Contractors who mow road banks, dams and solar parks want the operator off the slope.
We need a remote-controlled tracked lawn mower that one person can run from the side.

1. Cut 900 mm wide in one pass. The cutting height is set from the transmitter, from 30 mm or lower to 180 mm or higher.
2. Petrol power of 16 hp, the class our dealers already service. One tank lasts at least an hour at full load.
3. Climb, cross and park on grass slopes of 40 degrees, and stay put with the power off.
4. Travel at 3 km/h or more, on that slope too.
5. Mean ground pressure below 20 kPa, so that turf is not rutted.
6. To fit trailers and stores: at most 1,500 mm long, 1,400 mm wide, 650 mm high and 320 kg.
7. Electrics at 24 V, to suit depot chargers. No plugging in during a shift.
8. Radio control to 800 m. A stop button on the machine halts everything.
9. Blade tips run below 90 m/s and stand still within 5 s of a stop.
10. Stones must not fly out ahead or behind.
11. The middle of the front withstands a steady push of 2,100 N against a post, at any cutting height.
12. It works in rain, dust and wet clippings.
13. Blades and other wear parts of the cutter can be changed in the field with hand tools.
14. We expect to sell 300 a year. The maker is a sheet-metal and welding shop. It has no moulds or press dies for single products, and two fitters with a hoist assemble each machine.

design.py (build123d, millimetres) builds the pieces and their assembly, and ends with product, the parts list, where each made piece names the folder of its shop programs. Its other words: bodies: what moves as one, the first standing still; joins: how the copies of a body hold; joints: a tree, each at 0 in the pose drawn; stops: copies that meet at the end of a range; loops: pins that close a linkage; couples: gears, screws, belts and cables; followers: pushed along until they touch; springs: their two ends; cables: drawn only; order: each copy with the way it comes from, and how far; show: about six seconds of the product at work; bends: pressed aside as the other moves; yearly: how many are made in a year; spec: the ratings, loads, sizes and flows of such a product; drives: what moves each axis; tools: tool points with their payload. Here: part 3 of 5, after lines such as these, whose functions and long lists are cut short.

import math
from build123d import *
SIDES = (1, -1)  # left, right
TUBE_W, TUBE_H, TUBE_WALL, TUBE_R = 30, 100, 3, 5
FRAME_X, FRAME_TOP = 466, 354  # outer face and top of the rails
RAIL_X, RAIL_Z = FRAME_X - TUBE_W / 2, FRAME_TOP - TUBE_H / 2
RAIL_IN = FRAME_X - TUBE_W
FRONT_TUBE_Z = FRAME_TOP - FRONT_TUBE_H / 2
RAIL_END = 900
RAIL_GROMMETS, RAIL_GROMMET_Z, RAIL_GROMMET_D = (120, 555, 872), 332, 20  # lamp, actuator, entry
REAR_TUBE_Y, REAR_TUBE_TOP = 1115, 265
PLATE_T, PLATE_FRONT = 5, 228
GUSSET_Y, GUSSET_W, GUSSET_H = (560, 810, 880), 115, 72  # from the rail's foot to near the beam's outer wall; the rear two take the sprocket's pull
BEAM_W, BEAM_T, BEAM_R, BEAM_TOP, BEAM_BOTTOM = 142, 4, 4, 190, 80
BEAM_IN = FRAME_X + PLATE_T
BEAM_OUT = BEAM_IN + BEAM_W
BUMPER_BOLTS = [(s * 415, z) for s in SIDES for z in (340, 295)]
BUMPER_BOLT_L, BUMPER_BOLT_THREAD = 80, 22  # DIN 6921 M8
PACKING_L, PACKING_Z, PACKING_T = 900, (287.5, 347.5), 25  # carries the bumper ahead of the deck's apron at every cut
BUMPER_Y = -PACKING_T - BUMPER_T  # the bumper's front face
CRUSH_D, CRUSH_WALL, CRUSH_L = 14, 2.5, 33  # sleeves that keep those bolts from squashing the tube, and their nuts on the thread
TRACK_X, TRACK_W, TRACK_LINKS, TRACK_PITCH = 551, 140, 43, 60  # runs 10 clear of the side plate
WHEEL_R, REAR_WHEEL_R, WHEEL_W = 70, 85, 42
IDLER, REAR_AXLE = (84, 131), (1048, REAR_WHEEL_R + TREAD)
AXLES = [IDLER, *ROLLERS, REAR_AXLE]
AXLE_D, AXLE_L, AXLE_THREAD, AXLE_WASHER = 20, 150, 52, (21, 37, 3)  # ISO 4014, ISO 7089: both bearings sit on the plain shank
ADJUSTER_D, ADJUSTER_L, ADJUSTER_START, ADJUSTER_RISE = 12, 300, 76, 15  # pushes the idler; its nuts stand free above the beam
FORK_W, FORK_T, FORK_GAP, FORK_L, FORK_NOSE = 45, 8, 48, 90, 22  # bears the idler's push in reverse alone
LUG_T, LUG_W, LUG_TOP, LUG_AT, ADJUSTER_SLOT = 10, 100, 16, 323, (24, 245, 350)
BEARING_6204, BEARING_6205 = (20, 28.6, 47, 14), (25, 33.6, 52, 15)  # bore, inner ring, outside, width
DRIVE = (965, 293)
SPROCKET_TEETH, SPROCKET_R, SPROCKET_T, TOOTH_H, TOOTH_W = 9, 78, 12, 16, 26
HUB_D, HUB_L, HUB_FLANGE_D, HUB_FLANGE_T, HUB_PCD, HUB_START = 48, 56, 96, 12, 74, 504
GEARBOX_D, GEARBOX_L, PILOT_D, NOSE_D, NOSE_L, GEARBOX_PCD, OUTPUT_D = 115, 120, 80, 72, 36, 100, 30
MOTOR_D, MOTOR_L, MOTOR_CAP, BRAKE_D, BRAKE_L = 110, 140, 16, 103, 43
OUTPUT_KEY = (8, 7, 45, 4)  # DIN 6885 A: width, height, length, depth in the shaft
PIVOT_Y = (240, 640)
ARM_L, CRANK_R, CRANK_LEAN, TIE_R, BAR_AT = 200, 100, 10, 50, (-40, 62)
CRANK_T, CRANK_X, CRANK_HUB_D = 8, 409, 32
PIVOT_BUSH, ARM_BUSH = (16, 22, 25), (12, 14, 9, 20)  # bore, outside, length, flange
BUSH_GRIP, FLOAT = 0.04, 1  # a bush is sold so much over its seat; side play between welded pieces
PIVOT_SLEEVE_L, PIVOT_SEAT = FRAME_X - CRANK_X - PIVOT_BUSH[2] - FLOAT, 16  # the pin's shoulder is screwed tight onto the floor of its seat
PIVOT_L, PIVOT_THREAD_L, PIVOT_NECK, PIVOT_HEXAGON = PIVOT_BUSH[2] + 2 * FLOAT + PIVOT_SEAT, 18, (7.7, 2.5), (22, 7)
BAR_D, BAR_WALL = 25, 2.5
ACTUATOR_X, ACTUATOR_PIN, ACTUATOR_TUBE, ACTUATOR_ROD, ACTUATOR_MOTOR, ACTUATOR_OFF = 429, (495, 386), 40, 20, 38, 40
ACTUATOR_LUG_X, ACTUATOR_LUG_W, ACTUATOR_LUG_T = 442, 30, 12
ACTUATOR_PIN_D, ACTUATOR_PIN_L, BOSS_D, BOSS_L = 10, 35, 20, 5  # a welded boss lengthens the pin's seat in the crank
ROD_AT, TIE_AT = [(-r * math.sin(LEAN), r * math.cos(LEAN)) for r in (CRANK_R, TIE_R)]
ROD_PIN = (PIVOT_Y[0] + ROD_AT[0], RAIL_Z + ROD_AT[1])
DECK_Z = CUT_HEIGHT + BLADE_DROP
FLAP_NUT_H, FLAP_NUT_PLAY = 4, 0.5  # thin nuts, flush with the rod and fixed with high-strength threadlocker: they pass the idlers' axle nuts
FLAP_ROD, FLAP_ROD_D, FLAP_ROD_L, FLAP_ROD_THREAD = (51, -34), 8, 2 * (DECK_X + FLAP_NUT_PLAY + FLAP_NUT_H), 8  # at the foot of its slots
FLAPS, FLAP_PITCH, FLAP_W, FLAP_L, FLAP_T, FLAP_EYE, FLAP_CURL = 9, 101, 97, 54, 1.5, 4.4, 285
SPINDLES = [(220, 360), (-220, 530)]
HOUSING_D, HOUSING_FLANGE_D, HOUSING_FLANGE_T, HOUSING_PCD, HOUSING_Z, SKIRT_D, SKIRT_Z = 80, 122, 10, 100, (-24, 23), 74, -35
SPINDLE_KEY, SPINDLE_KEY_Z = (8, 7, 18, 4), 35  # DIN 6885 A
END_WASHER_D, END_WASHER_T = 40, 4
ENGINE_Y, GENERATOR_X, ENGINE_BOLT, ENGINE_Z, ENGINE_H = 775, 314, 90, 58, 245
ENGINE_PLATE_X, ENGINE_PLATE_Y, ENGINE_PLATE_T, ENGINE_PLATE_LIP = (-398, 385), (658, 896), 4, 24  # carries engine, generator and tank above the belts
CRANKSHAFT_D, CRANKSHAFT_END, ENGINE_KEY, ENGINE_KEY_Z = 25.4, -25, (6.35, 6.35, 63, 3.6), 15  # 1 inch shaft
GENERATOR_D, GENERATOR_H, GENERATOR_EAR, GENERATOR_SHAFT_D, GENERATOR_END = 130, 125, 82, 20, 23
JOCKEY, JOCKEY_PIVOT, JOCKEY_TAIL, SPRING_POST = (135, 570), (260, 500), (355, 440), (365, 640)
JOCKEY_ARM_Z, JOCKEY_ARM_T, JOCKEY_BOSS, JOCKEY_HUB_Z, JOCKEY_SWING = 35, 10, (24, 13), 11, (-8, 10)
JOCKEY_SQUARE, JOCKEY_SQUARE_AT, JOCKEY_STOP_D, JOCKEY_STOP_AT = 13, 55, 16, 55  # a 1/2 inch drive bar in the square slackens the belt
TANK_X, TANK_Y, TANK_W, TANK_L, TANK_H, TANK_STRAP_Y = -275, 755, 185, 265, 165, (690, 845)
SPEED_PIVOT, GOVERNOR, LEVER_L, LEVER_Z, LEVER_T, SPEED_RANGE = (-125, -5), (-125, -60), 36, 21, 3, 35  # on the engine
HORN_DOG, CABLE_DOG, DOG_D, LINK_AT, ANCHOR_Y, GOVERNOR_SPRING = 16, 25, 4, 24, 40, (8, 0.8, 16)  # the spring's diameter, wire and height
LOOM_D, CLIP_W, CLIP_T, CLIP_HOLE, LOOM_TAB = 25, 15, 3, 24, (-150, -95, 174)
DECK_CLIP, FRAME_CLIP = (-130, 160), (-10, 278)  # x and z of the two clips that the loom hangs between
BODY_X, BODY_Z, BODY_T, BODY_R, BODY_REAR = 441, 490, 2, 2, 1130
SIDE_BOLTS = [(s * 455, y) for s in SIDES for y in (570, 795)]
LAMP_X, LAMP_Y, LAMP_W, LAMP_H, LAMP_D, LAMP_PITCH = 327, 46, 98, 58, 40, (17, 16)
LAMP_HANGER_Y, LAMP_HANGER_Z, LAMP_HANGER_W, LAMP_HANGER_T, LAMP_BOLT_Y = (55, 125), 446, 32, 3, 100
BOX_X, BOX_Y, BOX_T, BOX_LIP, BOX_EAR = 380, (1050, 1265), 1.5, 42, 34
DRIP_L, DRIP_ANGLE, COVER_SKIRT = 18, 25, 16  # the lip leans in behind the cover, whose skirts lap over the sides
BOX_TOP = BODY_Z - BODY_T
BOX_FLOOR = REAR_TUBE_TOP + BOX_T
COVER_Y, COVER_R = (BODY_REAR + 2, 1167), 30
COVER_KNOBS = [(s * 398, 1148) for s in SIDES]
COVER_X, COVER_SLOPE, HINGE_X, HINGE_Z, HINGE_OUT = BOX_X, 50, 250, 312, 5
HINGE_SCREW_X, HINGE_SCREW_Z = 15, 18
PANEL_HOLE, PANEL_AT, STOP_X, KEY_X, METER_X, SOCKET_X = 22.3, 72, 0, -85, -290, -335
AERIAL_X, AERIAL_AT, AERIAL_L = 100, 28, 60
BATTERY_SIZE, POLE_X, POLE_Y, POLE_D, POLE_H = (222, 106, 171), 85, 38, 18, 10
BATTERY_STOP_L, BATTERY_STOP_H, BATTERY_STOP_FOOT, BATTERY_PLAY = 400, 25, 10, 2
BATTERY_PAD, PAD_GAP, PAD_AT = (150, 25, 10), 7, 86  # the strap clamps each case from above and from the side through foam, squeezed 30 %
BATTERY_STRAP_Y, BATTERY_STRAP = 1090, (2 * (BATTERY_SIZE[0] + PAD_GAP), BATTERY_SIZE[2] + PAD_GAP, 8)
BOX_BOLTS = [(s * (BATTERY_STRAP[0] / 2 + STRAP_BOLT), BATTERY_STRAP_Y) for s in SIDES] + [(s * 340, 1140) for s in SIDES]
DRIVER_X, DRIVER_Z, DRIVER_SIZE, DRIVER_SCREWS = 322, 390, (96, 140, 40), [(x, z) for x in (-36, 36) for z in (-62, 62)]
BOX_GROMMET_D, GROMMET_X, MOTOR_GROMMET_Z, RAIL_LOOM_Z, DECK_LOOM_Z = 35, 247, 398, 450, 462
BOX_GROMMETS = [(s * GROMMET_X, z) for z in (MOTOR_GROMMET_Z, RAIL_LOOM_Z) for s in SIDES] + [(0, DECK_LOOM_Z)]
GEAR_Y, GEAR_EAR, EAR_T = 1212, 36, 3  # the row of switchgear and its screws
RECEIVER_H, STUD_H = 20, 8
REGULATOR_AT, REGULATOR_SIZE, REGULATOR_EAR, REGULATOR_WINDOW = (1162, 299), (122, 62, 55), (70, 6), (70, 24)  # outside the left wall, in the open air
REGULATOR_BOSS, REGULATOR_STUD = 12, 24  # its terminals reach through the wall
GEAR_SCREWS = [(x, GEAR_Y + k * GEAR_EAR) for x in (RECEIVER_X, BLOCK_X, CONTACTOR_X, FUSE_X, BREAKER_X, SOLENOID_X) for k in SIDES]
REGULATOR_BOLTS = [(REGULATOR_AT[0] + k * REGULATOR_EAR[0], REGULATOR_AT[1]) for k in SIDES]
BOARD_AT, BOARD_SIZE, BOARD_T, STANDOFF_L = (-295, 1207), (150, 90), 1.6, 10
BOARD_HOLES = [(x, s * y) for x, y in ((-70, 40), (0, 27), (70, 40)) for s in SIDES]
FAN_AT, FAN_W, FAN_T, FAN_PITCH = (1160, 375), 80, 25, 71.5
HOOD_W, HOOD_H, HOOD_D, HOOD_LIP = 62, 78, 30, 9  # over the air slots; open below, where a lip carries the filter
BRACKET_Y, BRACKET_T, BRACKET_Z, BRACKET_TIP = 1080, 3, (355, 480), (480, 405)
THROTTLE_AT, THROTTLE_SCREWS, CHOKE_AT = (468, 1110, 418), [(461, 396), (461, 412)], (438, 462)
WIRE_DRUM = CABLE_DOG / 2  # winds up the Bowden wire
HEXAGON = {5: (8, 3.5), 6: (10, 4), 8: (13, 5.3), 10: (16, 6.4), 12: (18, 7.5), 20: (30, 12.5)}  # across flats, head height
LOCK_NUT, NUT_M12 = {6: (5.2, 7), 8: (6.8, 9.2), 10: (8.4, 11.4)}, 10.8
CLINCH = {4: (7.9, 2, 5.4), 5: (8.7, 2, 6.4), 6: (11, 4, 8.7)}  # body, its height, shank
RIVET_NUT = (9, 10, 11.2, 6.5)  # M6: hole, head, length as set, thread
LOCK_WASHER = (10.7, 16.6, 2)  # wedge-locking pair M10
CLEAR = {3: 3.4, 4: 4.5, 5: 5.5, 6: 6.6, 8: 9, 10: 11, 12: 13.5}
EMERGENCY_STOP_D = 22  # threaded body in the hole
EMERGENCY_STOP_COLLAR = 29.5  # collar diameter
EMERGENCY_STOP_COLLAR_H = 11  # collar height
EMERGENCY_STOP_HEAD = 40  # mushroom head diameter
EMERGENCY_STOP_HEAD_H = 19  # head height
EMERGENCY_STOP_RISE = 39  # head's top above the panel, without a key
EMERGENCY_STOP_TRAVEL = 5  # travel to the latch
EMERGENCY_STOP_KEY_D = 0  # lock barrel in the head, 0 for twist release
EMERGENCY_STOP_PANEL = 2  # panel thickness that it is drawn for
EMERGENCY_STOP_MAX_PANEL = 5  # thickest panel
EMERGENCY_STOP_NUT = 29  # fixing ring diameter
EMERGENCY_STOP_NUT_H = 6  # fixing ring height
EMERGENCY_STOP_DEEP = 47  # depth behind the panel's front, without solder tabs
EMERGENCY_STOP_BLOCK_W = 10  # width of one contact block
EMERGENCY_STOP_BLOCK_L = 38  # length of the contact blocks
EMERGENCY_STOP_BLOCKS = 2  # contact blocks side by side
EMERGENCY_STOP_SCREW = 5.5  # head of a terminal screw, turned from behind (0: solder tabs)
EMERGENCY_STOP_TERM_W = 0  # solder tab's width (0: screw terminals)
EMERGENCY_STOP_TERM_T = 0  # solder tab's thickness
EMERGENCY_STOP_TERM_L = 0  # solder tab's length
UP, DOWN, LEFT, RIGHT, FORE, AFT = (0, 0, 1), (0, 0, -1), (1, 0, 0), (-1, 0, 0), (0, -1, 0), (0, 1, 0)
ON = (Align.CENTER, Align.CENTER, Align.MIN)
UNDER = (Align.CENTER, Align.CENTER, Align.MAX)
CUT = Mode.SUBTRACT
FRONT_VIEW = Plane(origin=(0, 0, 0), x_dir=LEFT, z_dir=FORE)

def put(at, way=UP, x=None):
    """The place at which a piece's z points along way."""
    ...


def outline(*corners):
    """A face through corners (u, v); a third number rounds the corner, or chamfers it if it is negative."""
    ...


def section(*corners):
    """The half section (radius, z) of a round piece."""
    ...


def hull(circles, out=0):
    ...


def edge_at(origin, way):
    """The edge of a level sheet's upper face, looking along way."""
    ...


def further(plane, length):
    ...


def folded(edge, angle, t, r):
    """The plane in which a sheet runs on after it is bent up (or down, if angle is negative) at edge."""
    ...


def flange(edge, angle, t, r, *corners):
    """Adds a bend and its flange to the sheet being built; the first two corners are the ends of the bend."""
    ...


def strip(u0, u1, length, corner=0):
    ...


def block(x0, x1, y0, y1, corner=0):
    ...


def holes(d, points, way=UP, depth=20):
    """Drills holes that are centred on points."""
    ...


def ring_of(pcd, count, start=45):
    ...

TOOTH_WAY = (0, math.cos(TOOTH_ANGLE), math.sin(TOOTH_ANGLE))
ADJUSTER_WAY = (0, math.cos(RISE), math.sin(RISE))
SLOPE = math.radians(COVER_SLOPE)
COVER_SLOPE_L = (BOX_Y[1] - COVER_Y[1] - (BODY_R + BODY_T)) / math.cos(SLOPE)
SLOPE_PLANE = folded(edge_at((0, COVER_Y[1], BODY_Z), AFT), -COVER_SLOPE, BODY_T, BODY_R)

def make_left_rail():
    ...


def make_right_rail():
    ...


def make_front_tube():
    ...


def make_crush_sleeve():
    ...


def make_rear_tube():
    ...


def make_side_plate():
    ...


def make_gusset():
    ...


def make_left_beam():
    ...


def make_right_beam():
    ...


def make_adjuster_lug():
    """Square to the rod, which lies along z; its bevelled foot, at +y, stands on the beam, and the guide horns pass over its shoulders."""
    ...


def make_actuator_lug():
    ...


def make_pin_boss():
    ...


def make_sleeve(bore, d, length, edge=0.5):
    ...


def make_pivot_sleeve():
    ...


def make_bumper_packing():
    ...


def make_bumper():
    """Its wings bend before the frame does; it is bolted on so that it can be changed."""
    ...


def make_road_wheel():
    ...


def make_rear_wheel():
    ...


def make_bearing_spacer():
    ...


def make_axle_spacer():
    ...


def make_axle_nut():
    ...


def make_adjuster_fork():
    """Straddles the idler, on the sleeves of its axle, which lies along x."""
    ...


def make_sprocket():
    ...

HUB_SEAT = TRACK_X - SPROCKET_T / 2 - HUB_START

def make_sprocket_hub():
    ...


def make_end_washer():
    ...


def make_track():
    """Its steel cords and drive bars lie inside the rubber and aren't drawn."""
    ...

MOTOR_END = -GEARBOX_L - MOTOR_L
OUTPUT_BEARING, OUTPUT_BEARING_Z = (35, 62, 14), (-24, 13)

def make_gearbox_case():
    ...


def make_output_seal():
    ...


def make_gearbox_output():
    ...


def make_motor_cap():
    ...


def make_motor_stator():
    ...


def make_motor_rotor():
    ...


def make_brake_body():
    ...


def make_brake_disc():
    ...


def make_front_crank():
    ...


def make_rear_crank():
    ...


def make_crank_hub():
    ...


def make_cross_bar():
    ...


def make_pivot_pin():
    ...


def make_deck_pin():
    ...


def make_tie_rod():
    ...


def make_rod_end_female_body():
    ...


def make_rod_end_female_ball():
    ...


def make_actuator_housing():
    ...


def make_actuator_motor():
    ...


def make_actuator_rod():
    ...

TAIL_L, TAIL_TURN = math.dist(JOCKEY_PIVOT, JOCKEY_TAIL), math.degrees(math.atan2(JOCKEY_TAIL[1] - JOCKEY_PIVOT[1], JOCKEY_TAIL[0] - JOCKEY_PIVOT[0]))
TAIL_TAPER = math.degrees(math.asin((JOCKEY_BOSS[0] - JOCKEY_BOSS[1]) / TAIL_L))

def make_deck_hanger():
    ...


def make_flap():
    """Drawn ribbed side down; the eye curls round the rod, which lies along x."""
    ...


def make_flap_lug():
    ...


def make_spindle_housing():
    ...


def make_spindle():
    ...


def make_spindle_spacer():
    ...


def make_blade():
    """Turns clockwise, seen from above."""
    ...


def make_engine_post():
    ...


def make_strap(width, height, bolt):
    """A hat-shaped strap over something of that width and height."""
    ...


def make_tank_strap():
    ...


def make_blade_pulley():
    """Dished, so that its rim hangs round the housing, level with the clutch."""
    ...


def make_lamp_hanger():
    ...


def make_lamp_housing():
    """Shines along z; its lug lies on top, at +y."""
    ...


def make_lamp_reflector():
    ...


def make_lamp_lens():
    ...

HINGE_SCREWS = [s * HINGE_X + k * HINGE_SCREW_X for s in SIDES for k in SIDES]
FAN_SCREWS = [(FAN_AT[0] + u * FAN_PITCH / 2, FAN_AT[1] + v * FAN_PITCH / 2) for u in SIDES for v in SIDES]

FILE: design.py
def make_box():
    t, back = BOX_T, 2 * BOX_T
    half, front, rear, wall = BOX_X - back, BOX_Y[0] + back, BOX_Y[1] - back, BOX_TOP - REAR_TUBE_TOP - 2 * back
    eave = wall - (rear - 1 - COVER_Y[1] + back) * math.tan(SLOPE)
    with BuildPart() as box:
        extrude(Plane.XY.offset(REAR_TUBE_TOP) * block(-half, half, front, rear), t)
        flange(edge_at((0, front, BOX_FLOOR), FORE), 90, t, t, *strip(1 - half, half - 1, wall + back, 2))
        lip = flange(edge_at((0, rear, BOX_FLOOR), AFT), 90, t, t, *strip(1 - half, half - 1, BOX_LIP - back))
        flange(further(lip, BOX_LIP - back), DRIP_ANGLE, t, t, *strip(1 - half, half - 1, DRIP_L, 2))
        for s in SIDES:
            side = flange(edge_at((s * half, 0, BOX_FLOOR), (s, 0, 0)), 90, t, t, (-s * (front + 1), 0), (-s * (rear - 1), 0), (-s * (rear - 1), eave),
                          (-s * (COVER_Y[1] - back), wall), (-s * (front + 1), wall))
            flange(further(side, wall), -90, t, t, *strip(-s * (front + 1), -s * (COVER_Y[1] - back), BOX_EAR - t, 5))
        with BuildSketch(Plane.YZ):
            with Locations(FAN_AT), GridLocations(0, 9, 1, 7):
                SlotOverall(56, 5)  # air slots in both sides
        extrude(amount=BOX_X, both=True, mode=CUT)
        with BuildSketch(Plane.YZ.offset(BOX_X)):
            with Locations(REGULATOR_AT):
                RectangleRounded(*REGULATOR_WINDOW, 4)
        extrude(amount=-t, mode=CUT)
        holes(CLINCH[6][2], [(BOX_X, y, z) for y, z in REGULATOR_BOLTS], LEFT)
        holes(6, [(FRAME_CLIP[0] + CLIP_HOLE, BOX_Y[0], FRAME_CLIP[1])], AFT)
        holes(CLINCH[4][2], [(-BOX_X, y, z) for y, z in FAN_SCREWS], LEFT)
        holes(CLINCH[6][2], [(x, y, BOX_TOP) for x, y in COVER_KNOBS], UP, 2 * t)
        holes(CLEAR[8], [(x, y, BOX_FLOOR) for x, y in BOX_BOLTS])
        holes(CLINCH[4][2], [(x, y, BOX_FLOOR) for x, y in GEAR_SCREWS])
        holes(4.2, [(BOARD_AT[0] + x, BOARD_AT[1] + y, BOX_FLOOR) for x, y in BOARD_HOLES])
        holes(CLINCH[4][2], [(s * DRIVER_X + x, BOX_Y[0], DRIVER_Z + z) for s in SIDES for x, z in DRIVER_SCREWS], AFT)
        holes(BOX_GROMMET_D, [(x, BOX_Y[0], z) for x, z in BOX_GROMMETS], AFT)
        holes(CLINCH[5][2], [(x, BOX_Y[1], HINGE_Z - HINGE_SCREW_Z) for x in HINGE_SCREWS], AFT)
    return box.part


def on_slope(x, down=PANEL_AT, above=0):
    return SLOPE_PLANE.location * Pos(x, down, above)


def make_box_cover():
    t, r = BODY_T, BODY_R
    with BuildPart() as cover:
        extrude(Plane.XY.offset(BODY_Z) * outline((-BODY_X, COVER_Y[0]), (BODY_X, COVER_Y[0]), (BODY_X, COVER_Y[1], COVER_R), (-BODY_X, COVER_Y[1], COVER_R)), -t)
        slope = flange(edge_at((0, COVER_Y[1], BODY_Z), AFT), -COVER_SLOPE, t, r, *strip(-COVER_X, COVER_X, COVER_SLOPE_L))
        drop = folded(further(slope, COVER_SLOPE_L), COVER_SLOPE - 90, t, r).origin.Z - HINGE_Z - 2
        rear = flange(further(slope, COVER_SLOPE_L), COVER_SLOPE - 90, t, r, *strip(-COVER_X, COVER_X, drop))
        mitre = COVER_SKIRT * math.tan(math.pi / 4 - SLOPE / 2)
        for face, start, end, first, last in ((slope, 4, COVER_SLOPE_L - 1, 12, mitre), (rear, 1, drop, mitre, 0)):
            for s in SIDES:
                flange(Plane(face.location * edge_at((s * COVER_X, 0, 0), (s, 0, 0)).location), -90, t, r,
                       (-s * start, 0), (-s * end, 0), (-s * (end - last), COVER_SKIRT, 2), (-s * (start + first), COVER_SKIRT, 2))
        holes(CLEAR[6] + 1, [(x, y, BODY_Z) for x, y in COVER_KNOBS])
        holes(PANEL_HOLE, [on_slope(x).position for x in (STOP_X, KEY_X, METER_X, SOCKET_X)], tuple(slope.z_dir))
        holes(8.3, [on_slope(AERIAL_X, AERIAL_AT).position], tuple(slope.z_dir))
        holes(CLINCH[5][2], [(x, BOX_Y[1], HINGE_Z + HINGE_SCREW_Z) for x in HINGE_SCREWS], AFT)
    return cover.part


def make_vent_hood():
    """Stands on the wall, at z = 0, and opens toward -y; the weld that holds it closes its corners."""
    t, back = BOX_T, 2 * BOX_T
    half, top, deep = HOOD_W / 2 - back, HOOD_H / 2 - back, HOOD_D - back
    with BuildPart() as hood:
        extrude(Plane.XY.offset(HOOD_D) * block(-half, half, -top, top), -t)
        flange(edge_at((0, top, HOOD_D), AFT), -90, t, t, (1 - half, 0), (half - 1, 0), (half + back, 2), (half + back, deep), (-half - back, deep), (-half - back, 2))
        flange(edge_at((0, -top, HOOD_D), FORE), -90, t, t, *strip(1 - half, half - 1, HOOD_LIP - back, 2))
        for s in SIDES:
            flange(edge_at((s * half, 0, HOOD_D), (s, 0, 0)), -90, t, t, (1 - top, 0), (top - 1, 0), (top + 1, 2), (top + 1, deep), (-top - 1, deep), (-top - 1, 2))
    return hood.part


def make_vent_filter():
    """Is squeezed in and out past the hood's lip."""
    with BuildPart() as foam:
        Box(HOOD_W - 2 * BOX_T, HOOD_H - 2 * BOX_T, HOOD_D - BOX_T, align=ON)
        fillet(foam.faces().sort_by(Axis.Z)[-1].edges(), BOX_T)
    return foam.part


def make_battery_strap():
    return make_strap(*BATTERY_STRAP)


def make_battery_pad():
    with BuildPart() as pad:
        Box(*BATTERY_PAD, align=ON)
    return pad.part


def make_battery_stop():
    t, half = BOX_T, BATTERY_STOP_L / 2
    with BuildPart() as stop:
        extrude(block(-half, half, 2 * t, BATTERY_STOP_FOOT), t)
        flange(edge_at((0, 2 * t, t), FORE), 90, t, t, *strip(-half, half, BATTERY_STOP_H - 2 * t, 5))
    return stop.part


def make_throttle_bracket():
    with BuildPart() as bracket:
        extrude(outline((BOX_X, BRACKET_Z[0]), (448, BRACKET_Z[0], 10), (BRACKET_TIP[0] + 6, BRACKET_TIP[1], 25), (444, BRACKET_Z[1], 10), (BOX_X, BRACKET_Z[1])), BRACKET_T)
        holes(CLEAR[5], [(x, z, 0) for x, z in THROTTLE_SCREWS])
        holes(8.3, [(*CHOKE_AT, 0)])
    return bracket.part


def make_control_board():
    with BuildPart() as board:
        Box(*BOARD_SIZE, BOARD_T, align=ON)
        holes(3.2, [(x, y, 0) for x, y in BOARD_HOLES])
    return board.part


def make_hinge_fixed():
    with BuildPart() as leaf:
        extrude(Plane.YZ * block(-HINGE_OUT, 3 - HINGE_OUT, -27, -5.5), 25, both=True)
        with Locations(put((17.6, 0, 0), LEFT), put((-17.6, 0, 0), LEFT)):
            Cylinder(5, 14.8)
        for s in SIDES:
            extrude(Plane.YZ.offset(s * 17.6) * outline((-HINGE_OUT, -9), (4, -9), (11, -2), (11, 2), (0, 2), (-HINGE_OUT, 0)), 7.4, both=True)  # stop at 90 degrees
        with Locations(put((0, 0, 0), LEFT)):
            Cylinder(2.5, 30)
        holes(CLEAR[5], [(s * HINGE_SCREW_X, 0, -HINGE_SCREW_Z) for s in SIDES], AFT)
    return leaf.part


def make_hinge_moving():
    with BuildPart() as leaf:
        extrude(Plane.YZ * block(-HINGE_OUT, 3 - HINGE_OUT, 5.5, 27), 25, both=True)
        extrude(Plane.YZ * block(-HINGE_OUT, 3 - HINGE_OUT, 0, 6), 10, both=True)
        with Locations(put((0, 0, 0), LEFT)):
            Cylinder(4.9, 20)
        holes(5.1, [(0, 0, 0)], LEFT, 30)
        holes(CLEAR[5], [(s * HINGE_SCREW_X, 0, HINGE_SCREW_Z) for s in SIDES], AFT)
    return leaf.part


def make_battery():
    with BuildPart() as battery:
        Box(*BATTERY_SIZE, align=ON)
        fillet(battery.edges(), 4)
        with Locations(*[(s * POLE_X, POLE_Y, BATTERY_SIZE[2]) for s in SIDES]):
            Cylinder(POLE_D / 2, POLE_H, align=ON)
    return battery.part


def make_driver():
    w, h, d = DRIVER_SIZE
    with BuildPart() as driver:
        Box(w, h, EAR_T, align=ON)
        Box(w, h - 32, d, align=ON)
        with Locations((0, 0, d / 2 + EAR_T)), GridLocations(w, 8, 2, 12):
            Box(12, 4, d, mode=CUT)  # fins
        holes(CLEAR[4], [(x, z, 0) for x, z in DRIVER_SCREWS])
    return driver.part


def make_switchgear(w, depth, h, studs=(), corner=3):
    """A case that is screwed down by two ears, with terminal studs on top."""
    with BuildPart() as case:
        extrude(block(-7, 7, -GEAR_EAR - 6, GEAR_EAR + 6, 4), EAR_T)
        extrude(block(-w / 2, w / 2, -depth / 2, depth / 2, corner), h)
        if studs:
            with Locations(*[(x, y, h) for x, y in studs]):
                Cylinder(6, STUD_H, align=ON)
        holes(CLEAR[4], [(0, s * GEAR_EAR, 0) for s in SIDES])
    return case.part


def make_regulator():
    """Its flange lies on the wall, at z = 0; the fins stand upright."""
    (w, h, d), (ear, t) = REGULATOR_SIZE, REGULATOR_EAR
    with BuildPart() as regulator:
        extrude(block(-ear - 8, ear + 8, -h / 2, h / 2, 6), t)
        Box(w, h, d, align=ON)
        with Locations((0, 0, d)), GridLocations(10, 0, 12, 1):
            Box(8, h, d - 18, align=UNDER, mode=CUT)
        with BuildSketch():
            RectangleRounded(REGULATOR_WINDOW[0] - 2, REGULATOR_WINDOW[1] - 2, 4)
        extrude(amount=-REGULATOR_BOSS)
        with Locations(*[(k * REGULATOR_STUD, 0, -REGULATOR_BOSS) for k in SIDES]):
            Cylinder(6, STUD_H, align=UNDER)
        holes(CLEAR[6], [(k * ear, 0, 0) for k in SIDES])
    return regulator.part


def make_fan():
    with BuildPart() as fan:
        extrude(block(-FAN_W / 2, FAN_W / 2, -FAN_W / 2, FAN_W / 2, 5), FAN_T)
        holes(FAN_W - 4, [(0, 0, 0)], UP, 3 * FAN_T)
        Cylinder(17, FAN_T - 2, align=ON)
        with PolarLocations(27, 4, 45):
            Box(24, 3, 3, align=ON)
        with Locations((0, 0, 14)), PolarLocations(26, 7):
            Box(20, 20, 1.2, rotation=(40, 0, 0))
        holes(CLEAR[4], [(y - FAN_AT[0], z - FAN_AT[1], 0) for y, z in FAN_SCREWS], UP, 3 * FAN_T)
    return fan.part


def make_panel_unit(depth, *front):
    """A unit for a 22.3 panel hole, threaded M22 x 1.5."""
    with BuildPart() as unit:
        revolve(section((0, -depth), (9.5, -depth), (9.5, -13), (11, -13), (11, 0), *front), Axis.Z)
    return unit.part


def make_emergency_stop_body():
    with BuildPart() as body:
        Cylinder(EMERGENCY_STOP_COLLAR / 2, EMERGENCY_STOP_COLLAR_H, align=(Align.CENTER, Align.CENTER, Align.MIN))
        fillet(body.edges().group_by(Axis.Z)[-1], 1.2)
        Cylinder(EMERGENCY_STOP_D / 2, EMERGENCY_STOP_MAX_PANEL + EMERGENCY_STOP_NUT_H + 2, rotation=(180, 0, 0), align=(Align.CENTER, Align.CENTER, Align.MIN))
        with Locations((0, 0, EMERGENCY_STOP_COLLAR_H)):
            Cylinder(0.41 * EMERGENCY_STOP_D + 0.15, 2 * EMERGENCY_STOP_TRAVEL + 2, mode=Mode.SUBTRACT)  # the head's stem slides here
    return body.part


def make_emergency_stop_head():
    with BuildPart() as head:
        with Locations((0, 0, EMERGENCY_STOP_RISE - EMERGENCY_STOP_HEAD_H / 2)):
            Cylinder(EMERGENCY_STOP_HEAD / 2, EMERGENCY_STOP_HEAD_H)
        fillet(head.edges().group_by(Axis.Z)[-1], 0.5 * EMERGENCY_STOP_HEAD_H)
        fillet(head.edges().group_by(Axis.Z)[0], 1.5)
        with Locations((0, 0, EMERGENCY_STOP_COLLAR_H - 0.8)):
            Cylinder(0.41 * EMERGENCY_STOP_D, EMERGENCY_STOP_RISE - EMERGENCY_STOP_COLLAR_H - 2, align=(Align.CENTER, Align.CENTER, Align.MIN))
        if EMERGENCY_STOP_KEY_D:
            with Locations((0, 0, EMERGENCY_STOP_RISE - 1)):
                Cylinder(EMERGENCY_STOP_KEY_D / 2, 5, align=(Align.CENTER, Align.CENTER, Align.MIN))
            with Locations((0, 0, EMERGENCY_STOP_RISE + 4)):
                Box(2, 0.55 * EMERGENCY_STOP_KEY_D, 6, mode=Mode.SUBTRACT)  # keyway
        else:
            with BuildSketch(Plane.XY.offset(EMERGENCY_STOP_RISE)):  # arrows that show the way to turn
                for a in (0, 120, 240):
                    SlotArc(CenterArc((0, 0), 0.19 * EMERGENCY_STOP_HEAD, a, 60), 0.035 * EMERGENCY_STOP_HEAD)
                    with Locations(Location((0.19 * EMERGENCY_STOP_HEAD * math.cos(math.radians(a)), 0.19 * EMERGENCY_STOP_HEAD * math.sin(math.radians(a)), 0), (0, 0, a + 30))):
                        RegularPolygon(0.07 * EMERGENCY_STOP_HEAD, 3)
            extrude(amount=-0.7, mode=Mode.SUBTRACT)
    return head.part


def make_emergency_stop_nut():
    with BuildPart() as nut:
        with Locations((0, 0, -EMERGENCY_STOP_PANEL - EMERGENCY_STOP_NUT_H / 2)):
            Cylinder(EMERGENCY_STOP_NUT / 2, EMERGENCY_STOP_NUT_H)
            with PolarLocations(EMERGENCY_STOP_NUT / 2, 12):
                Cylinder(0.05 * EMERGENCY_STOP_NUT, EMERGENCY_STOP_NUT_H, mode=Mode.SUBTRACT)
            Cylinder(EMERGENCY_STOP_D / 2, EMERGENCY_STOP_NUT_H, mode=Mode.SUBTRACT)
    return nut.part


def make_emergency_stop_contacts():
    top = -EMERGENCY_STOP_MAX_PANEL - EMERGENCY_STOP_NUT_H - 2
    with BuildPart() as contacts:
        with Locations((0, 0, top - 3)):
            Box(EMERGENCY_STOP_COLLAR, EMERGENCY_STOP_COLLAR, 6)  # coupling on the body's end
        fillet(contacts.edges().filter_by(Axis.Z), 2)
        with Locations((0, 0, (top - 6 - EMERGENCY_STOP_DEEP) / 2)):
            with GridLocations(EMERGENCY_STOP_BLOCK_W, 0, EMERGENCY_STOP_BLOCKS, 1):
                Box(EMERGENCY_STOP_BLOCK_W - 0.3, EMERGENCY_STOP_BLOCK_L, EMERGENCY_STOP_DEEP + top - 6)
        if EMERGENCY_STOP_SCREW:
            with GridLocations(EMERGENCY_STOP_BLOCK_W, EMERGENCY_STOP_BLOCK_L, EMERGENCY_STOP_BLOCKS, 2):
                with Locations((0, 0, 8 - EMERGENCY_STOP_DEEP)):
                    Box(4.5, 12, 4.5, mode=Mode.SUBTRACT)  # the wire goes in at the block's end
            with GridLocations(EMERGENCY_STOP_BLOCK_W, EMERGENCY_STOP_BLOCK_L - 10, EMERGENCY_STOP_BLOCKS, 2):
                with Locations((0, 0, -EMERGENCY_STOP_DEEP)):
                    Cylinder(EMERGENCY_STOP_SCREW / 2 + 0.5, 6, mode=Mode.SUBTRACT)
                with Locations((0, 0, 2.2 - EMERGENCY_STOP_DEEP)):
                    Cylinder(EMERGENCY_STOP_SCREW / 2, 2.4)  # terminal screw, sunk
                with Locations((0, 0, 1 - EMERGENCY_STOP_DEEP)):
                    Box(EMERGENCY_STOP_SCREW, 1, 1.6, mode=Mode.SUBTRACT)
        else:
            with Locations((0, 0, -EMERGENCY_STOP_DEEP - EMERGENCY_STOP_TERM_L / 2)):
                with GridLocations(EMERGENCY_STOP_BLOCK_W, EMERGENCY_STOP_BLOCK_L - 1.6 * EMERGENCY_STOP_TERM_W, EMERGENCY_STOP_BLOCKS, 2):
                    Box(EMERGENCY_STOP_TERM_W, EMERGENCY_STOP_TERM_T, EMERGENCY_STOP_TERM_L)
    return contacts.part


def make_aerial():
    with BuildPart() as aerial:
        revolve(section((0, -14), (4, -14), (4, 0), (8, 0), (8, 18), (5.5, 24), (5.5, AERIAL_L - 12), (7, AERIAL_L - 12), (7, AERIAL_L, 3), (0, AERIAL_L)), Axis.Z)
    return aerial.part


def make_throttle_case():
    y = BRACKET_Y - THROTTLE_AT[1]
    with BuildPart() as case:
        extrude(Plane.YZ * outline((y, -30), (26, -30, 8), (26, 22, 20), (y, 22, 20)), 15, both=True)
        extrude(Plane.YZ * block(-24, 27, -WIRE_DRUM - 1, 30), 2.05, both=True, mode=CUT)
        holes(2.5, [(0, -WIRE_DRUM, -22)])
        holes(10.1, [(0, 0, 0)], LEFT, 20)
        holes(5, [(x - THROTTLE_AT[0], y, z - THROTTLE_AT[2]) for x, z in THROTTLE_SCREWS], AFT, 24)
    return case.part


def make_throttle_lever():
    with BuildPart() as lever:
        with Locations(put((0, 0, 0), LEFT)):
            Cylinder(5, 19.8)
            Cylinder(WIRE_DRUM - 0.75, 4)
        extrude(block(-2, 2, -4, 4), 32)
        revolve(section((0, 30), (6, 30), (7, 52), (0, 52)), Axis.Z)
        with Locations(put((0, 0, 54), LEFT)):
            Cylinder(8, 54)
    return lever.part


def make_choke_body():
    with BuildPart() as body:
        revolve(section((0, -16), (4, -16), (4, 0), (11, 0), (11, 8), (4, 8), (4, 18), (6, 18), (6, 21), (0, 21)), Axis.Z)
    return body.part


def make_choke_lever():
    with BuildPart() as lever:
        revolve(section((4.05, 8), (11, 8), (11, 22, 2), (6.1, 22), (6.1, 18), (4.05, 18)), Axis.Z)
        extrude(Plane.XY.offset(12) * hull([(12, 0, 5), (66, 8, 7)]), 9)
    return lever.part


# Standard parts

def make_hexagon(af, height, both=True):
    corner = af * 0.15 / 2
    with BuildPart() as nut:
        with BuildSketch():
            RegularPolygon(af / 2, 6, major_radius=False)
        extrude(amount=height)
        revolve(section((0, 0), (af * 0.59, 0, -corner * both), (af * 0.59, height, -corner), (0, height)), Axis.Z, mode=Mode.INTERSECT)
    return nut.part


def shank(d, length):
    revolve(section((0, -length), (d / 2, -length, -min(0.6, 0.12 * d)), (d / 2, 0), (0, 0)), Axis.Z)


def make_bolt(d, length):
    with BuildPart() as bolt:
        add(make_hexagon(*HEXAGON[d]))
        shank(d, length)
    return bolt.part


def make_flange_bolt(d, length):
    with BuildPart() as bolt:
        add(make_hexagon(HEXAGON[d][0], d + 0.1 + 0.5 * (d == 6), False))
        revolve(section((0, 0), (1.12 * d, 0), (1.12 * d, 1.1), (0.8 * d, 2.4), (0, 2.4)), Axis.Z)
        shank(d, length)
    return bolt.part


def make_round_head(d, length, head, height):
    with BuildPart() as screw:
        revolve(section((0, 0), (head / 2, 0), (head / 2, height, 0.6 * height), (0, height)), Axis.Z)
        with BuildSketch(Plane.XY.offset(height)):
            RegularPolygon(0.3 * d, 6, major_radius=False)
        extrude(amount=-0.6 * height, mode=CUT)
        shank(d, length)
    return screw.part


def make_shoulder_screw(d, length, thread, thread_l, head, height):
    with BuildPart() as screw:
        revolve(section((0, 0), (d / 2 - 0.02, 0), (d / 2 - 0.02, length), (head / 2, length), (head / 2, length + height, -0.6), (0, length + height)), Axis.Z)
        with BuildSketch(Plane.XY.offset(length + height)):
            RegularPolygon(d / 4, 6, major_radius=False)
        extrude(amount=-0.6 * height, mode=CUT)
        shank(thread, thread_l)
    return screw.part


def make_nut(d, height, af=None):
    with BuildPart() as nut:
        add(make_hexagon(af or HEXAGON[d][0], height))
        holes(d, [(0, 0, 0)], UP, 3 * height)
    return nut.part


def make_lock_nut(d):
    af, (height, whole) = HEXAGON[d][0], LOCK_NUT[d]
    with BuildPart() as nut:
        add(make_hexagon(af, height))
        revolve(section((0, height), (0.47 * af, height), (0.4 * af, whole), (0, whole)), Axis.Z)
        holes(d, [(0, 0, 0)], UP, 3 * whole)
    return nut.part


def make_rivet_nut():
    """Its head lies flush in a countersink; drawn without the collar that folds out behind the wall."""
    hole, head, length, thread_l = RIVET_NUT
    with BuildPart() as nut:
        revolve(section((3, -length), (hole / 2, -length, -0.4), (hole / 2, (hole - head) / 2), (head / 2, 0), (3.6, 0), (3.6, thread_l - length), (3, thread_l - length)), Axis.Z)
    return nut.part


def make_ring(bore, d, height):
    with BuildPart() as ring:
        revolve(section((bore / 2, 0), (d / 2, 0), (d / 2, height), (bore / 2, height)), Axis.Z)
    return ring.part


def make_clinch_nut(d):
    body, height, neck = CLINCH[d]
    with BuildPart() as nut:
        revolve(section((d / 2, -0.9), (neck / 2, -0.9), (neck / 2, 0), (body / 2, 0), (body / 2, height), (d / 2, height)), Axis.Z)
    return nut.part


def raceway(bearing, gap):
    """The inner ring's outside with its groove, from below."""
    r, middle = bearing[1] / 2 + gap, bearing[3] / 2
    return [(r, middle - 2 + gap / 2), (r - 1, middle - 1 + gap / 2), (r - 1, middle + 1 - gap / 2), (r, middle + 2 - gap / 2)]


def make_inner_ring(bearing):
    bore, inner, _, width = bearing
    with BuildPart() as ring:
        revolve(section((bore / 2, 0), (inner / 2, 0), *raceway(bearing, 0), (inner / 2, width), (bore / 2, width)), Axis.Z)
    return ring.part


def make_outer_ring(bearing):
    """Drawn in one with its balls and seals."""
    _, inner, d, width = bearing
    with BuildPart() as ring:
        revolve(section((inner / 2 + 0.1, 0.3), (d / 2 - 4, 0.3), (d / 2 - 4, 0), (d / 2, 0), (d / 2, width), (d / 2 - 4, width), (d / 2 - 4, width - 0.3), (inner / 2 + 0.1, width - 0.3),
                        *reversed(raceway(bearing, 0.1))), Axis.Z)
    return ring.part


def make_arm_bush():
    bore, d, length, collar = ARM_BUSH
    with BuildPart() as bush:
        revolve(section((bore / 2, -1), (collar / 2, -1), (collar / 2, 0), ((d + BUSH_GRIP) / 2, 0), ((d + BUSH_GRIP) / 2, length - 1, -0.4), (bore / 2, length - 1)), Axis.Z)
    return bush.part


def make_e_clip():
    with BuildPart() as clip:
        with BuildSketch():
            Circle(9.25)
            Circle(4.5, mode=CUT)
            add(outline((0, -3.8), (4, -3.8), (10, -2.6), (10, 2.6), (4, 3.8), (0, 3.8)), mode=CUT)
        extrude(amount=1.1)
    return clip.part

def make_key(key):
    with BuildPart() as bar:
        with BuildSketch(Plane.YZ):
            SlotOverall(key[2], key[0], rotation=90)
        extrude(amount=key[1])
    return bar.part


def make_grommet(hole, panel):
    r, bore, lip = hole / 2, hole / 2 - 3.5, 1.5
    with BuildPart() as grommet:
        revolve(section((bore, -panel - 2), (r + lip, -panel - 2, -1), (r + lip, -panel), (r, -panel), (r, 0), (r + 2 * lip, 0), (r + 2 * lip, 2, 1), (bore, 2)), Axis.Z)
    return grommet.part


def make_threaded_rod(d, length):
    with BuildPart() as rod:
        shank(d, length)
    return rod.part


def make_stud(d, length):
    """Self-clinching; drawn without its flush head."""
    with BuildPart() as pin:
        revolve(section((0, 0), (d / 2, 0), (d / 2, length, -0.6), (0, length)), Axis.Z)
    return pin.part


def make_loom_clip():
    r = LOOM_D / 2 + CLIP_T
    with BuildPart() as clip:
        with BuildSketch(FRONT_VIEW):
            add(block(-CLIP_HOLE, CLIP_W / 2, 0, 2))
            with Locations((-CLIP_HOLE, r)):
                Circle(r)
                Circle(LOOM_D / 2, mode=CUT)
        extrude(amount=CLIP_W / 2, both=True)
        holes(CLEAR[6], [(0, 0, 0)], UP, 6)
    return clip.part


def make_tube_plug():
    w, h = TUBE_W / 2, TUBE_H / 2
    with BuildPart() as plug:
        extrude(block(-w, w, -h, h, TUBE_R), 3)
        extrude(block(TUBE_WALL - w, w - TUBE_WALL, TUBE_WALL - h, h - TUBE_WALL, TUBE_R - TUBE_WALL), -10)
    return plug.part


def make_bar_plug():
    r = BAR_D / 2
    with BuildPart() as plug:
        revolve(section((0, -10), (r - BAR_WALL, -10, -1), (r - BAR_WALL, 0), (r, 0), (r, 2, 1), (0, 2)), Axis.Z)
    return plug.part


def make_knob():
    with BuildPart() as knob:
        with BuildSketch(Plane.XY.offset(10)) as star:
            Circle(16)
            with PolarLocations(18, 7):
                Circle(4.8, mode=CUT)
            fillet(star.vertices(), 1.9)
        extrude(amount=10)
        chamfer(knob.faces().sort_by(Axis.Z)[-1].edges(), 1)
        Cylinder(6.5, 10, align=ON)
        shank(6, 12)
    return knob.part


# Places

def across(s, x, y, z, inward=False, key=None):
    """A round piece on side s, pointing outward or inward."""
    return put((s * x, y, z), (-s if inward else s, 0, 0), key)


def slab(s, x, t, y=0, z=0):
    """A plate that stands lengthwise on side s."""
    return put((x if s > 0 else -x - t, y, z), LEFT)


def on_deck(x, y, z=0, way=UP):
    return put((x, y, DECK_Z + z), way)


def on_adjuster(s, along=0):
    return put((s * TRACK_X, *IDLER), ADJUSTER_WAY) * Pos(0, 0, along)


WHEELS = [(s, y, z) for s in SIDES for y, z in AXLES]
ADJUSTER_NUTS = (FORK_L - NUT_M12, FORK_L + FORK_T, LUG_AT - LUG_T / 2 - NUT_M12, LUG_AT + LUG_T / 2)
PIVOTS = [(s, y) for y in PIVOT_Y for s in SIDES]
TIE_PINS = [(s, y + TIE_AT[0], RAIL_Z + TIE_AT[1]) for s, y in PIVOTS]
FLAP_X = [FLAP_PITCH * (k - (FLAPS - 1) / 2) for k in range(FLAPS)]
CRANK_OUT = CRANK_X + CRANK_T
PIN_SHOULDERS = [(ACTUATOR_LUG_X + ACTUATOR_LUG_T - ACTUATOR_PIN_L, ACTUATOR_PIN), (CRANK_X - BOSS_L, ROD_PIN)]
LOCK_T = LOCK_WASHER[2]
BEARING_X = (-WHEEL_W / 2, WHEEL_W / 2 - BEARING_6204[3])
BEARING_Z = (HOUSING_Z[0], HOUSING_Z[1] - BEARING_6205[3])
BLADES = [on_deck(x, y) * Rot(0, 0, turn) for (x, y), turn in zip(SPINDLES, (0, 90))]
ENGINE, GENERATOR, FUEL_TANK = on_deck(0, ENGINE_Y, ENGINE_Z), on_deck(GENERATOR_X, ENGINE_Y, ENGINE_Z), on_deck(TANK_X, TANK_Y, ENGINE_Z)
SHAFT_ENDS = [on_deck(x, ENGINE_Y, z - 1, DOWN) for x, z in ((0, CRANKSHAFT_END), (GENERATOR_X, GENERATOR_END))]
JOCKEY_STOP = on_deck(*JOCKEY_PIVOT) * Rot(0, 0, TAIL_TURN - TAIL_TAPER + JOCKEY_SWING[1]) * Pos(JOCKEY_STOP_AT, JOCKEY_BOSS[0] + JOCKEY_STOP_D / 2)
GOVERNOR_HOOKS = [tuple((ENGINE * Pos(x - LEVER_L, y, GOVERNOR_SPRING[2])).position) for x, y in (GOVERNOR, SPEED_PIVOT)]
CLIP_SEATS = [(on_deck(DECK_CLIP[0] + CLIP_HOLE, ENGINE_PLATE_Y[1], DECK_CLIP[1], AFT), ENGINE_PLATE_T), (put((FRAME_CLIP[0] + CLIP_HOLE, BOX_Y[0], FRAME_CLIP[1]), FORE), BOX_T)]
VENTS_AT = [across(s, BOX_X, *FAN_AT, key=(0, s, 0)) for s in SIDES]
LAMPS = [put((s * LAMP_X, LAMP_Y, LAMP_HANGER_Z - 3 - LAMP_H / 2), FORE) for s in SIDES]
FLIP = Rot(180, 0, 0)

if __name__ == "__main__":
    side_plate, gusset, adjuster_lug, actuator_lug, pivot_sleeve = make_side_plate(), make_gusset(), make_adjuster_lug(), make_actuator_lug(), make_pivot_sleeve()
    road_wheel, rear_wheel, bearing_spacer, axle_spacer, axle_nut = make_road_wheel(), make_rear_wheel(), make_bearing_spacer(), make_axle_spacer(), make_axle_nut()
    wheel_inner, wheel_outer = make_inner_ring(BEARING_6204), make_outer_ring(BEARING_6204)
    spindle_inner, spindle_outer = make_inner_ring(BEARING_6205), make_outer_ring(BEARING_6205)
    track, sprocket, sprocket_hub, end_washer, output_key = make_track(), make_sprocket(), make_sprocket_hub(), make_end_washer(), make_key(OUTPUT_KEY)
    gearbox_case, gearbox_output, output_bearing, output_seal = make_gearbox_case(), make_gearbox_output(), make_ring(*OUTPUT_BEARING), make_output_seal()
    motor_cap, motor_stator, motor_rotor, motor_bearing, brake_body, brake_disc = make_motor_cap(), make_motor_stator(), make_motor_rotor(), make_ring(15, 35, 11), make_brake_body(), make_brake_disc()
    front_crank, rear_crank, crank_hub, pivot_bush, arm_bush = make_front_crank(), make_rear_crank(), make_crank_hub(), make_sleeve(PIVOT_BUSH[0], PIVOT_BUSH[1] + BUSH_GRIP, PIVOT_BUSH[2], 0.4), make_arm_bush()
    pivot_pin, deck_pin, e_clip, tie_rod, rod_end, rod_end_ball, tie_spacer = make_pivot_pin(), make_deck_pin(), make_e_clip(), make_tie_rod(), make_rod_end_female_body(), make_rod_end_female_ball(), make_ring(10.5, 14, 5)
    actuator_housing, actuator_motor, actuator_rod, actuator_pin = make_actuator_housing(), make_actuator_motor(), make_actuator_rod(), make_shoulder_screw(ACTUATOR_PIN_D, ACTUATOR_PIN_L, 8, 13, 16, 7)
    deck_hanger, flap, engine_post, tank_strap = make_deck_hanger(), make_flap(), make_engine_post(), make_tank_strap()
    spindle_housing, spindle, spindle_spacer, blade, blade_pulley, spindle_key = make_spindle_housing(), make_spindle(), make_spindle_spacer(), make_blade(), make_blade_pulley(), make_key(SPINDLE_KEY)
    lamp_hanger, lamp_housing, lamp_reflector, lamp_lens, knob, tube_plug = make_lamp_hanger(), make_lamp_housing(), make_lamp_reflector(), make_lamp_lens(), make_knob(), make_tube_plug()
    hinge_fixed, hinge_moving, battery, driver, panel_nut, standoff = make_hinge_fixed(), make_hinge_moving(), make_battery(), make_driver(), make_nut(22, 6, 26), make_ring(3, 4.2, STANDOFF_L)
    bar_plug, rail_grommet, box_grommet = make_bar_plug(), make_grommet(RAIL_GROMMET_D, TUBE_WALL), make_grommet(BOX_GROMMET_D, BOX_T)
    adjuster_fork, adjuster_rod, adjuster_nut, flap_lug = make_adjuster_fork(), make_threaded_rod(ADJUSTER_D, ADJUSTER_L), make_nut(ADJUSTER_D, NUT_M12), make_flap_lug()
    vent_hood, vent_filter, loom_clip, clip_stud, battery_pad = make_vent_hood(), make_vent_filter(), make_loom_clip(), make_stud(6, 16), make_battery_pad()
    bolt = {size: make_bolt(*size) for size in ((5, 12), (6, 12), (6, 16), (6, 20), (8, 12), (8, 20), (8, 30), (10, 20), (10, 25), (10, 30), (10, 40), (10, 45), (10, 50), (10, 70), (AXLE_D, AXLE_L))}
    pan = {size: make_round_head(*size, *{3: (5.6, 2.4), 4: (8, 3.1)}[size[0]]) for size in ((3, 6), (3, 8), (4, 8), (4, 30))}
    button, bumper_bolt, side_bolt = make_round_head(5, 10, 9.5, 2.75), make_flange_bolt(8, BUMPER_BOLT_L), make_flange_bolt(6, 16)
    lock_nut, clinch, thin_nut = {d: make_lock_nut(d) for d in LOCK_NUT}, {d: make_clinch_nut(d) for d in CLINCH}, {d: make_nut(d, d / 2) for d in (8, 10)}
    washer, lock_washer = {10: make_ring(10.5, 20, 2), AXLE_D: make_ring(*AXLE_WASHER)}, make_ring(*LOCK_WASHER)
    pin_boss, crush_sleeve, rivet_nut, flap_nut = make_pin_boss(), make_crush_sleeve(), make_rivet_nut(), make_nut(FLAP_ROD_D, FLAP_NUT_H)

    assembly = Compound(children=[
        Pos(0, TUBE_W / 2, FRONT_TUBE_Z) * make_front_tube(),  # Front tube-1
        Pos(RAIL_X, 0, RAIL_Z) * make_left_rail(),  # Left rail-1
        Pos(-RAIL_X, 0, RAIL_Z) * make_right_rail(),  # Right rail-1
        Pos(0, REAR_TUBE_Y, REAR_TUBE_TOP - TUBE_W / 2) * make_rear_tube(),  # Rear tube-1
        *[slab(s, FRAME_X, PLATE_T) * side_plate for s in SIDES],  # Side plate
        Pos(BEAM_IN + BEAM_W / 2, 0, BEAM_TOP) * make_left_beam(),  # Left beam-1
        Pos(-BEAM_IN - BEAM_W / 2, 0, BEAM_TOP) * make_right_beam(),  # Right beam-1
        *[put((s * BEAM_IN, y + s * PLATE_T / 2, BEAM_TOP), (0, -s, 0), (s, 0, 0)) * gusset for s in SIDES for y in GUSSET_Y],  # Gusset
        *[on_adjuster(s, LUG_AT + LUG_T / 2) * Rot(0, 180, 0) * adjuster_lug for s in SIDES],  # Adjuster lug
        *[slab(s, ACTUATOR_LUG_X, ACTUATOR_LUG_T, *ACTUATOR_PIN) * actuator_lug for s in SIDES],  # Actuator lug
        *[across(s, FRAME_X, y, RAIL_Z, True) * pivot_sleeve for s, y in PIVOTS],  # Pivot sleeve
        *[put((s * RAIL_X, RAIL_END, RAIL_Z), AFT) * tube_plug for s in SIDES],  # Tube plug
        *[across(s, RAIL_IN, y, RAIL_GROMMET_Z, True) * rail_grommet for s in SIDES for y in RAIL_GROMMETS],  # Rail grommet
        *[Pos(x, y, FRAME_TOP) * rivet_nut for x, y in SIDE_BOLTS],  # Rivet nut
        *[put((x, TUBE_WALL, z), AFT) * crush_sleeve for x, z in BUMPER_BOLTS],  # Crush sleeve
        put((0, -PACKING_T, 0), FORE) * make_bumper_packing(),  # Bumper packing-1
        put((0, BUMPER_Y, 0), FORE) * make_bumper(),  # Bumper-1
        *[put((x, BUMPER_Y, z), FORE) * bumper_bolt for x, z in BUMPER_BOLTS],  # Bumper bolt
        *[put((x, TUBE_WALL + CRUSH_L, z), AFT) * lock_nut[8] for x, z in BUMPER_BOLTS],  # Bumper nut

        *[put((s * TRACK_X, y, z), LEFT) * road_wheel for s in SIDES for y, z in AXLES[:-1]],  # Road wheel
        *[put((s * TRACK_X, *REAR_AXLE), LEFT) * rear_wheel for s in SIDES],  # Rear wheel
        *[put((s * TRACK_X + x, y, z), LEFT) * wheel_outer for s, y, z in WHEELS for x in BEARING_X],  # Wheel bearing outer ring
        *[put((s * TRACK_X + x, y, z), LEFT) * wheel_inner for s, y, z in WHEELS for x in BEARING_X],  # Wheel bearing inner ring
        *[put((s * TRACK_X - BEARING_X[1], y, z), LEFT) * bearing_spacer for s, y, z in WHEELS],  # Bearing spacer
        *[across(s, TRACK_X + WHEEL_W / 2, y, z) * axle_spacer for s, y, z in WHEELS],  # Axle spacer
        *[across(s, BEAM_IN, y, z) * axle_nut for s, y, z in WHEELS],  # Axle nut
        *[across(s, BEAM_OUT, y, z) * washer[AXLE_D] for s, y, z in WHEELS],  # Axle washer
        *[across(s, BEAM_OUT + AXLE_WASHER[2], y, z) * bolt[AXLE_D, AXLE_L] for s, y, z in WHEELS],  # Axle bolt
        *[on_adjuster(s) * adjuster_fork for s in SIDES],  # Adjuster fork
        *[on_adjuster(s, ADJUSTER_START + ADJUSTER_L) * adjuster_rod for s in SIDES],  # Adjuster bolt
        *[on_adjuster(s, along) * adjuster_nut for s in SIDES for along in ADJUSTER_NUTS],  # Adjuster nut
        *[Pos(s * TRACK_X, 0, 0) * track for s in SIDES],  # Track

        *[across(s, FRAME_X, *DRIVE) * gearbox_case for s in SIDES],  # Gearbox case
        *[across(s, FRAME_X, *DRIVE, key=TOOTH_WAY) * gearbox_output for s in SIDES],  # Gearbox output
        *[across(s, FRAME_X + z, *DRIVE) * output_bearing for s in SIDES for z in OUTPUT_BEARING_Z],  # Output bearing
        *[across(s, FRAME_X + NOSE_L - 8, *DRIVE) * output_seal for s in SIDES],  # Output seal
        *[across(s, FRAME_X + z, *DRIVE) * motor_cap for s in SIDES for z in (MOTOR_END, -GEARBOX_L - MOTOR_CAP)],  # Motor end cap
        *[across(s, FRAME_X + z, *DRIVE) * motor_bearing for s in SIDES for z in (MOTOR_END + 3, -GEARBOX_L - 14)],  # Motor bearing
        *[across(s, FRAME_X, *DRIVE) * motor_stator for s in SIDES],  # Motor stator
        *[across(s, FRAME_X, *DRIVE) * motor_rotor for s in SIDES],  # Motor rotor
        *[across(s, FRAME_X + MOTOR_END, *DRIVE) * brake_body for s in SIDES],  # Brake body
        *[across(s, FRAME_X + MOTOR_END, *DRIVE) * brake_disc for s in SIDES],  # Brake disc
        *[across(s, BEAM_IN, DRIVE[0] + u, DRIVE[1] + v) * bolt[8, 20] for s in SIDES for u, v in ring_of(GEARBOX_PCD, 4)],  # Gearbox bolt
        *[across(s, HUB_START + HUB_L / 2, *DRIVE, key=TOOTH_WAY) * Pos(OUTPUT_D / 2 - OUTPUT_KEY[3], 0, 0) * output_key for s in SIDES],  # Sprocket key
        *[across(s, HUB_START, *DRIVE, key=TOOTH_WAY) * sprocket_hub for s in SIDES],  # Sprocket hub
        *[across(s, HUB_START + HUB_SEAT, *DRIVE, key=TOOTH_WAY) * sprocket for s in SIDES],  # Sprocket
        *[across(s, TRACK_X + SPROCKET_T / 2, *DRIVE, key=TOOTH_WAY) * Pos(u, v, 0) * lock_washer for s in SIDES for u, v in ring_of(HUB_PCD, 4)],  # Sprocket lock washer
        *[across(s, TRACK_X + SPROCKET_T / 2, *DRIVE, key=TOOTH_WAY) * Pos(u, v, LOCK_T) * bolt[10, 25] for s in SIDES for u, v in ring_of(HUB_PCD, 4)],  # Sprocket bolt
        *[across(s, HUB_START + HUB_L, *DRIVE) * end_washer for s in SIDES],  # End washer
        *[across(s, HUB_START + HUB_L + END_WASHER_T, *DRIVE) * lock_washer for s in SIDES],  # End lock washer
        *[across(s, HUB_START + HUB_L + END_WASHER_T + LOCK_T, *DRIVE) * bolt[10, 20] for s in SIDES],  # End bolt

        *[slab(s, CRANK_X, CRANK_T, PIVOT_Y[0], RAIL_Z) * front_crank for s in SIDES],  # Front crank
        *[slab(s, CRANK_X, CRANK_T, PIVOT_Y[1], RAIL_Z) * rear_crank for s in SIDES],  # Rear crank
        put((0, PIVOT_Y[0] + BAR_AT[0], RAIL_Z + BAR_AT[1]), LEFT) * make_cross_bar(),  # Cross bar-1
        *[across(s, CRANK_OUT, PIVOT_Y[0] + BAR_AT[0], RAIL_Z + BAR_AT[1]) * bar_plug for s in SIDES],  # Bar plug
        *[across(s, CRANK_X, y, RAIL_Z) * crank_hub for s, y in PIVOTS],  # Crank hub
        *[across(s, CRANK_X, *ROD_PIN, True) * pin_boss for s in SIDES],  # Pin boss
        *[across(s, CRANK_X, y, RAIL_Z) * pivot_bush for s, y in PIVOTS],  # Pivot bush
        *[across(s, CRANK_OUT, y + ARM_L, RAIL_Z, True) * arm_bush for s, y in PIVOTS],  # Arm bush
        *[across(s, FRAME_X - PIVOT_SLEEVE_L + PIVOT_SEAT - PIVOT_L, y, RAIL_Z) * pivot_pin for s, y in PIVOTS],  # Pivot pin
        *[across(s, CRANK_X - 0.2, y + ARM_L, RAIL_Z) * deck_pin for s, y in PIVOTS],  # Deck pin
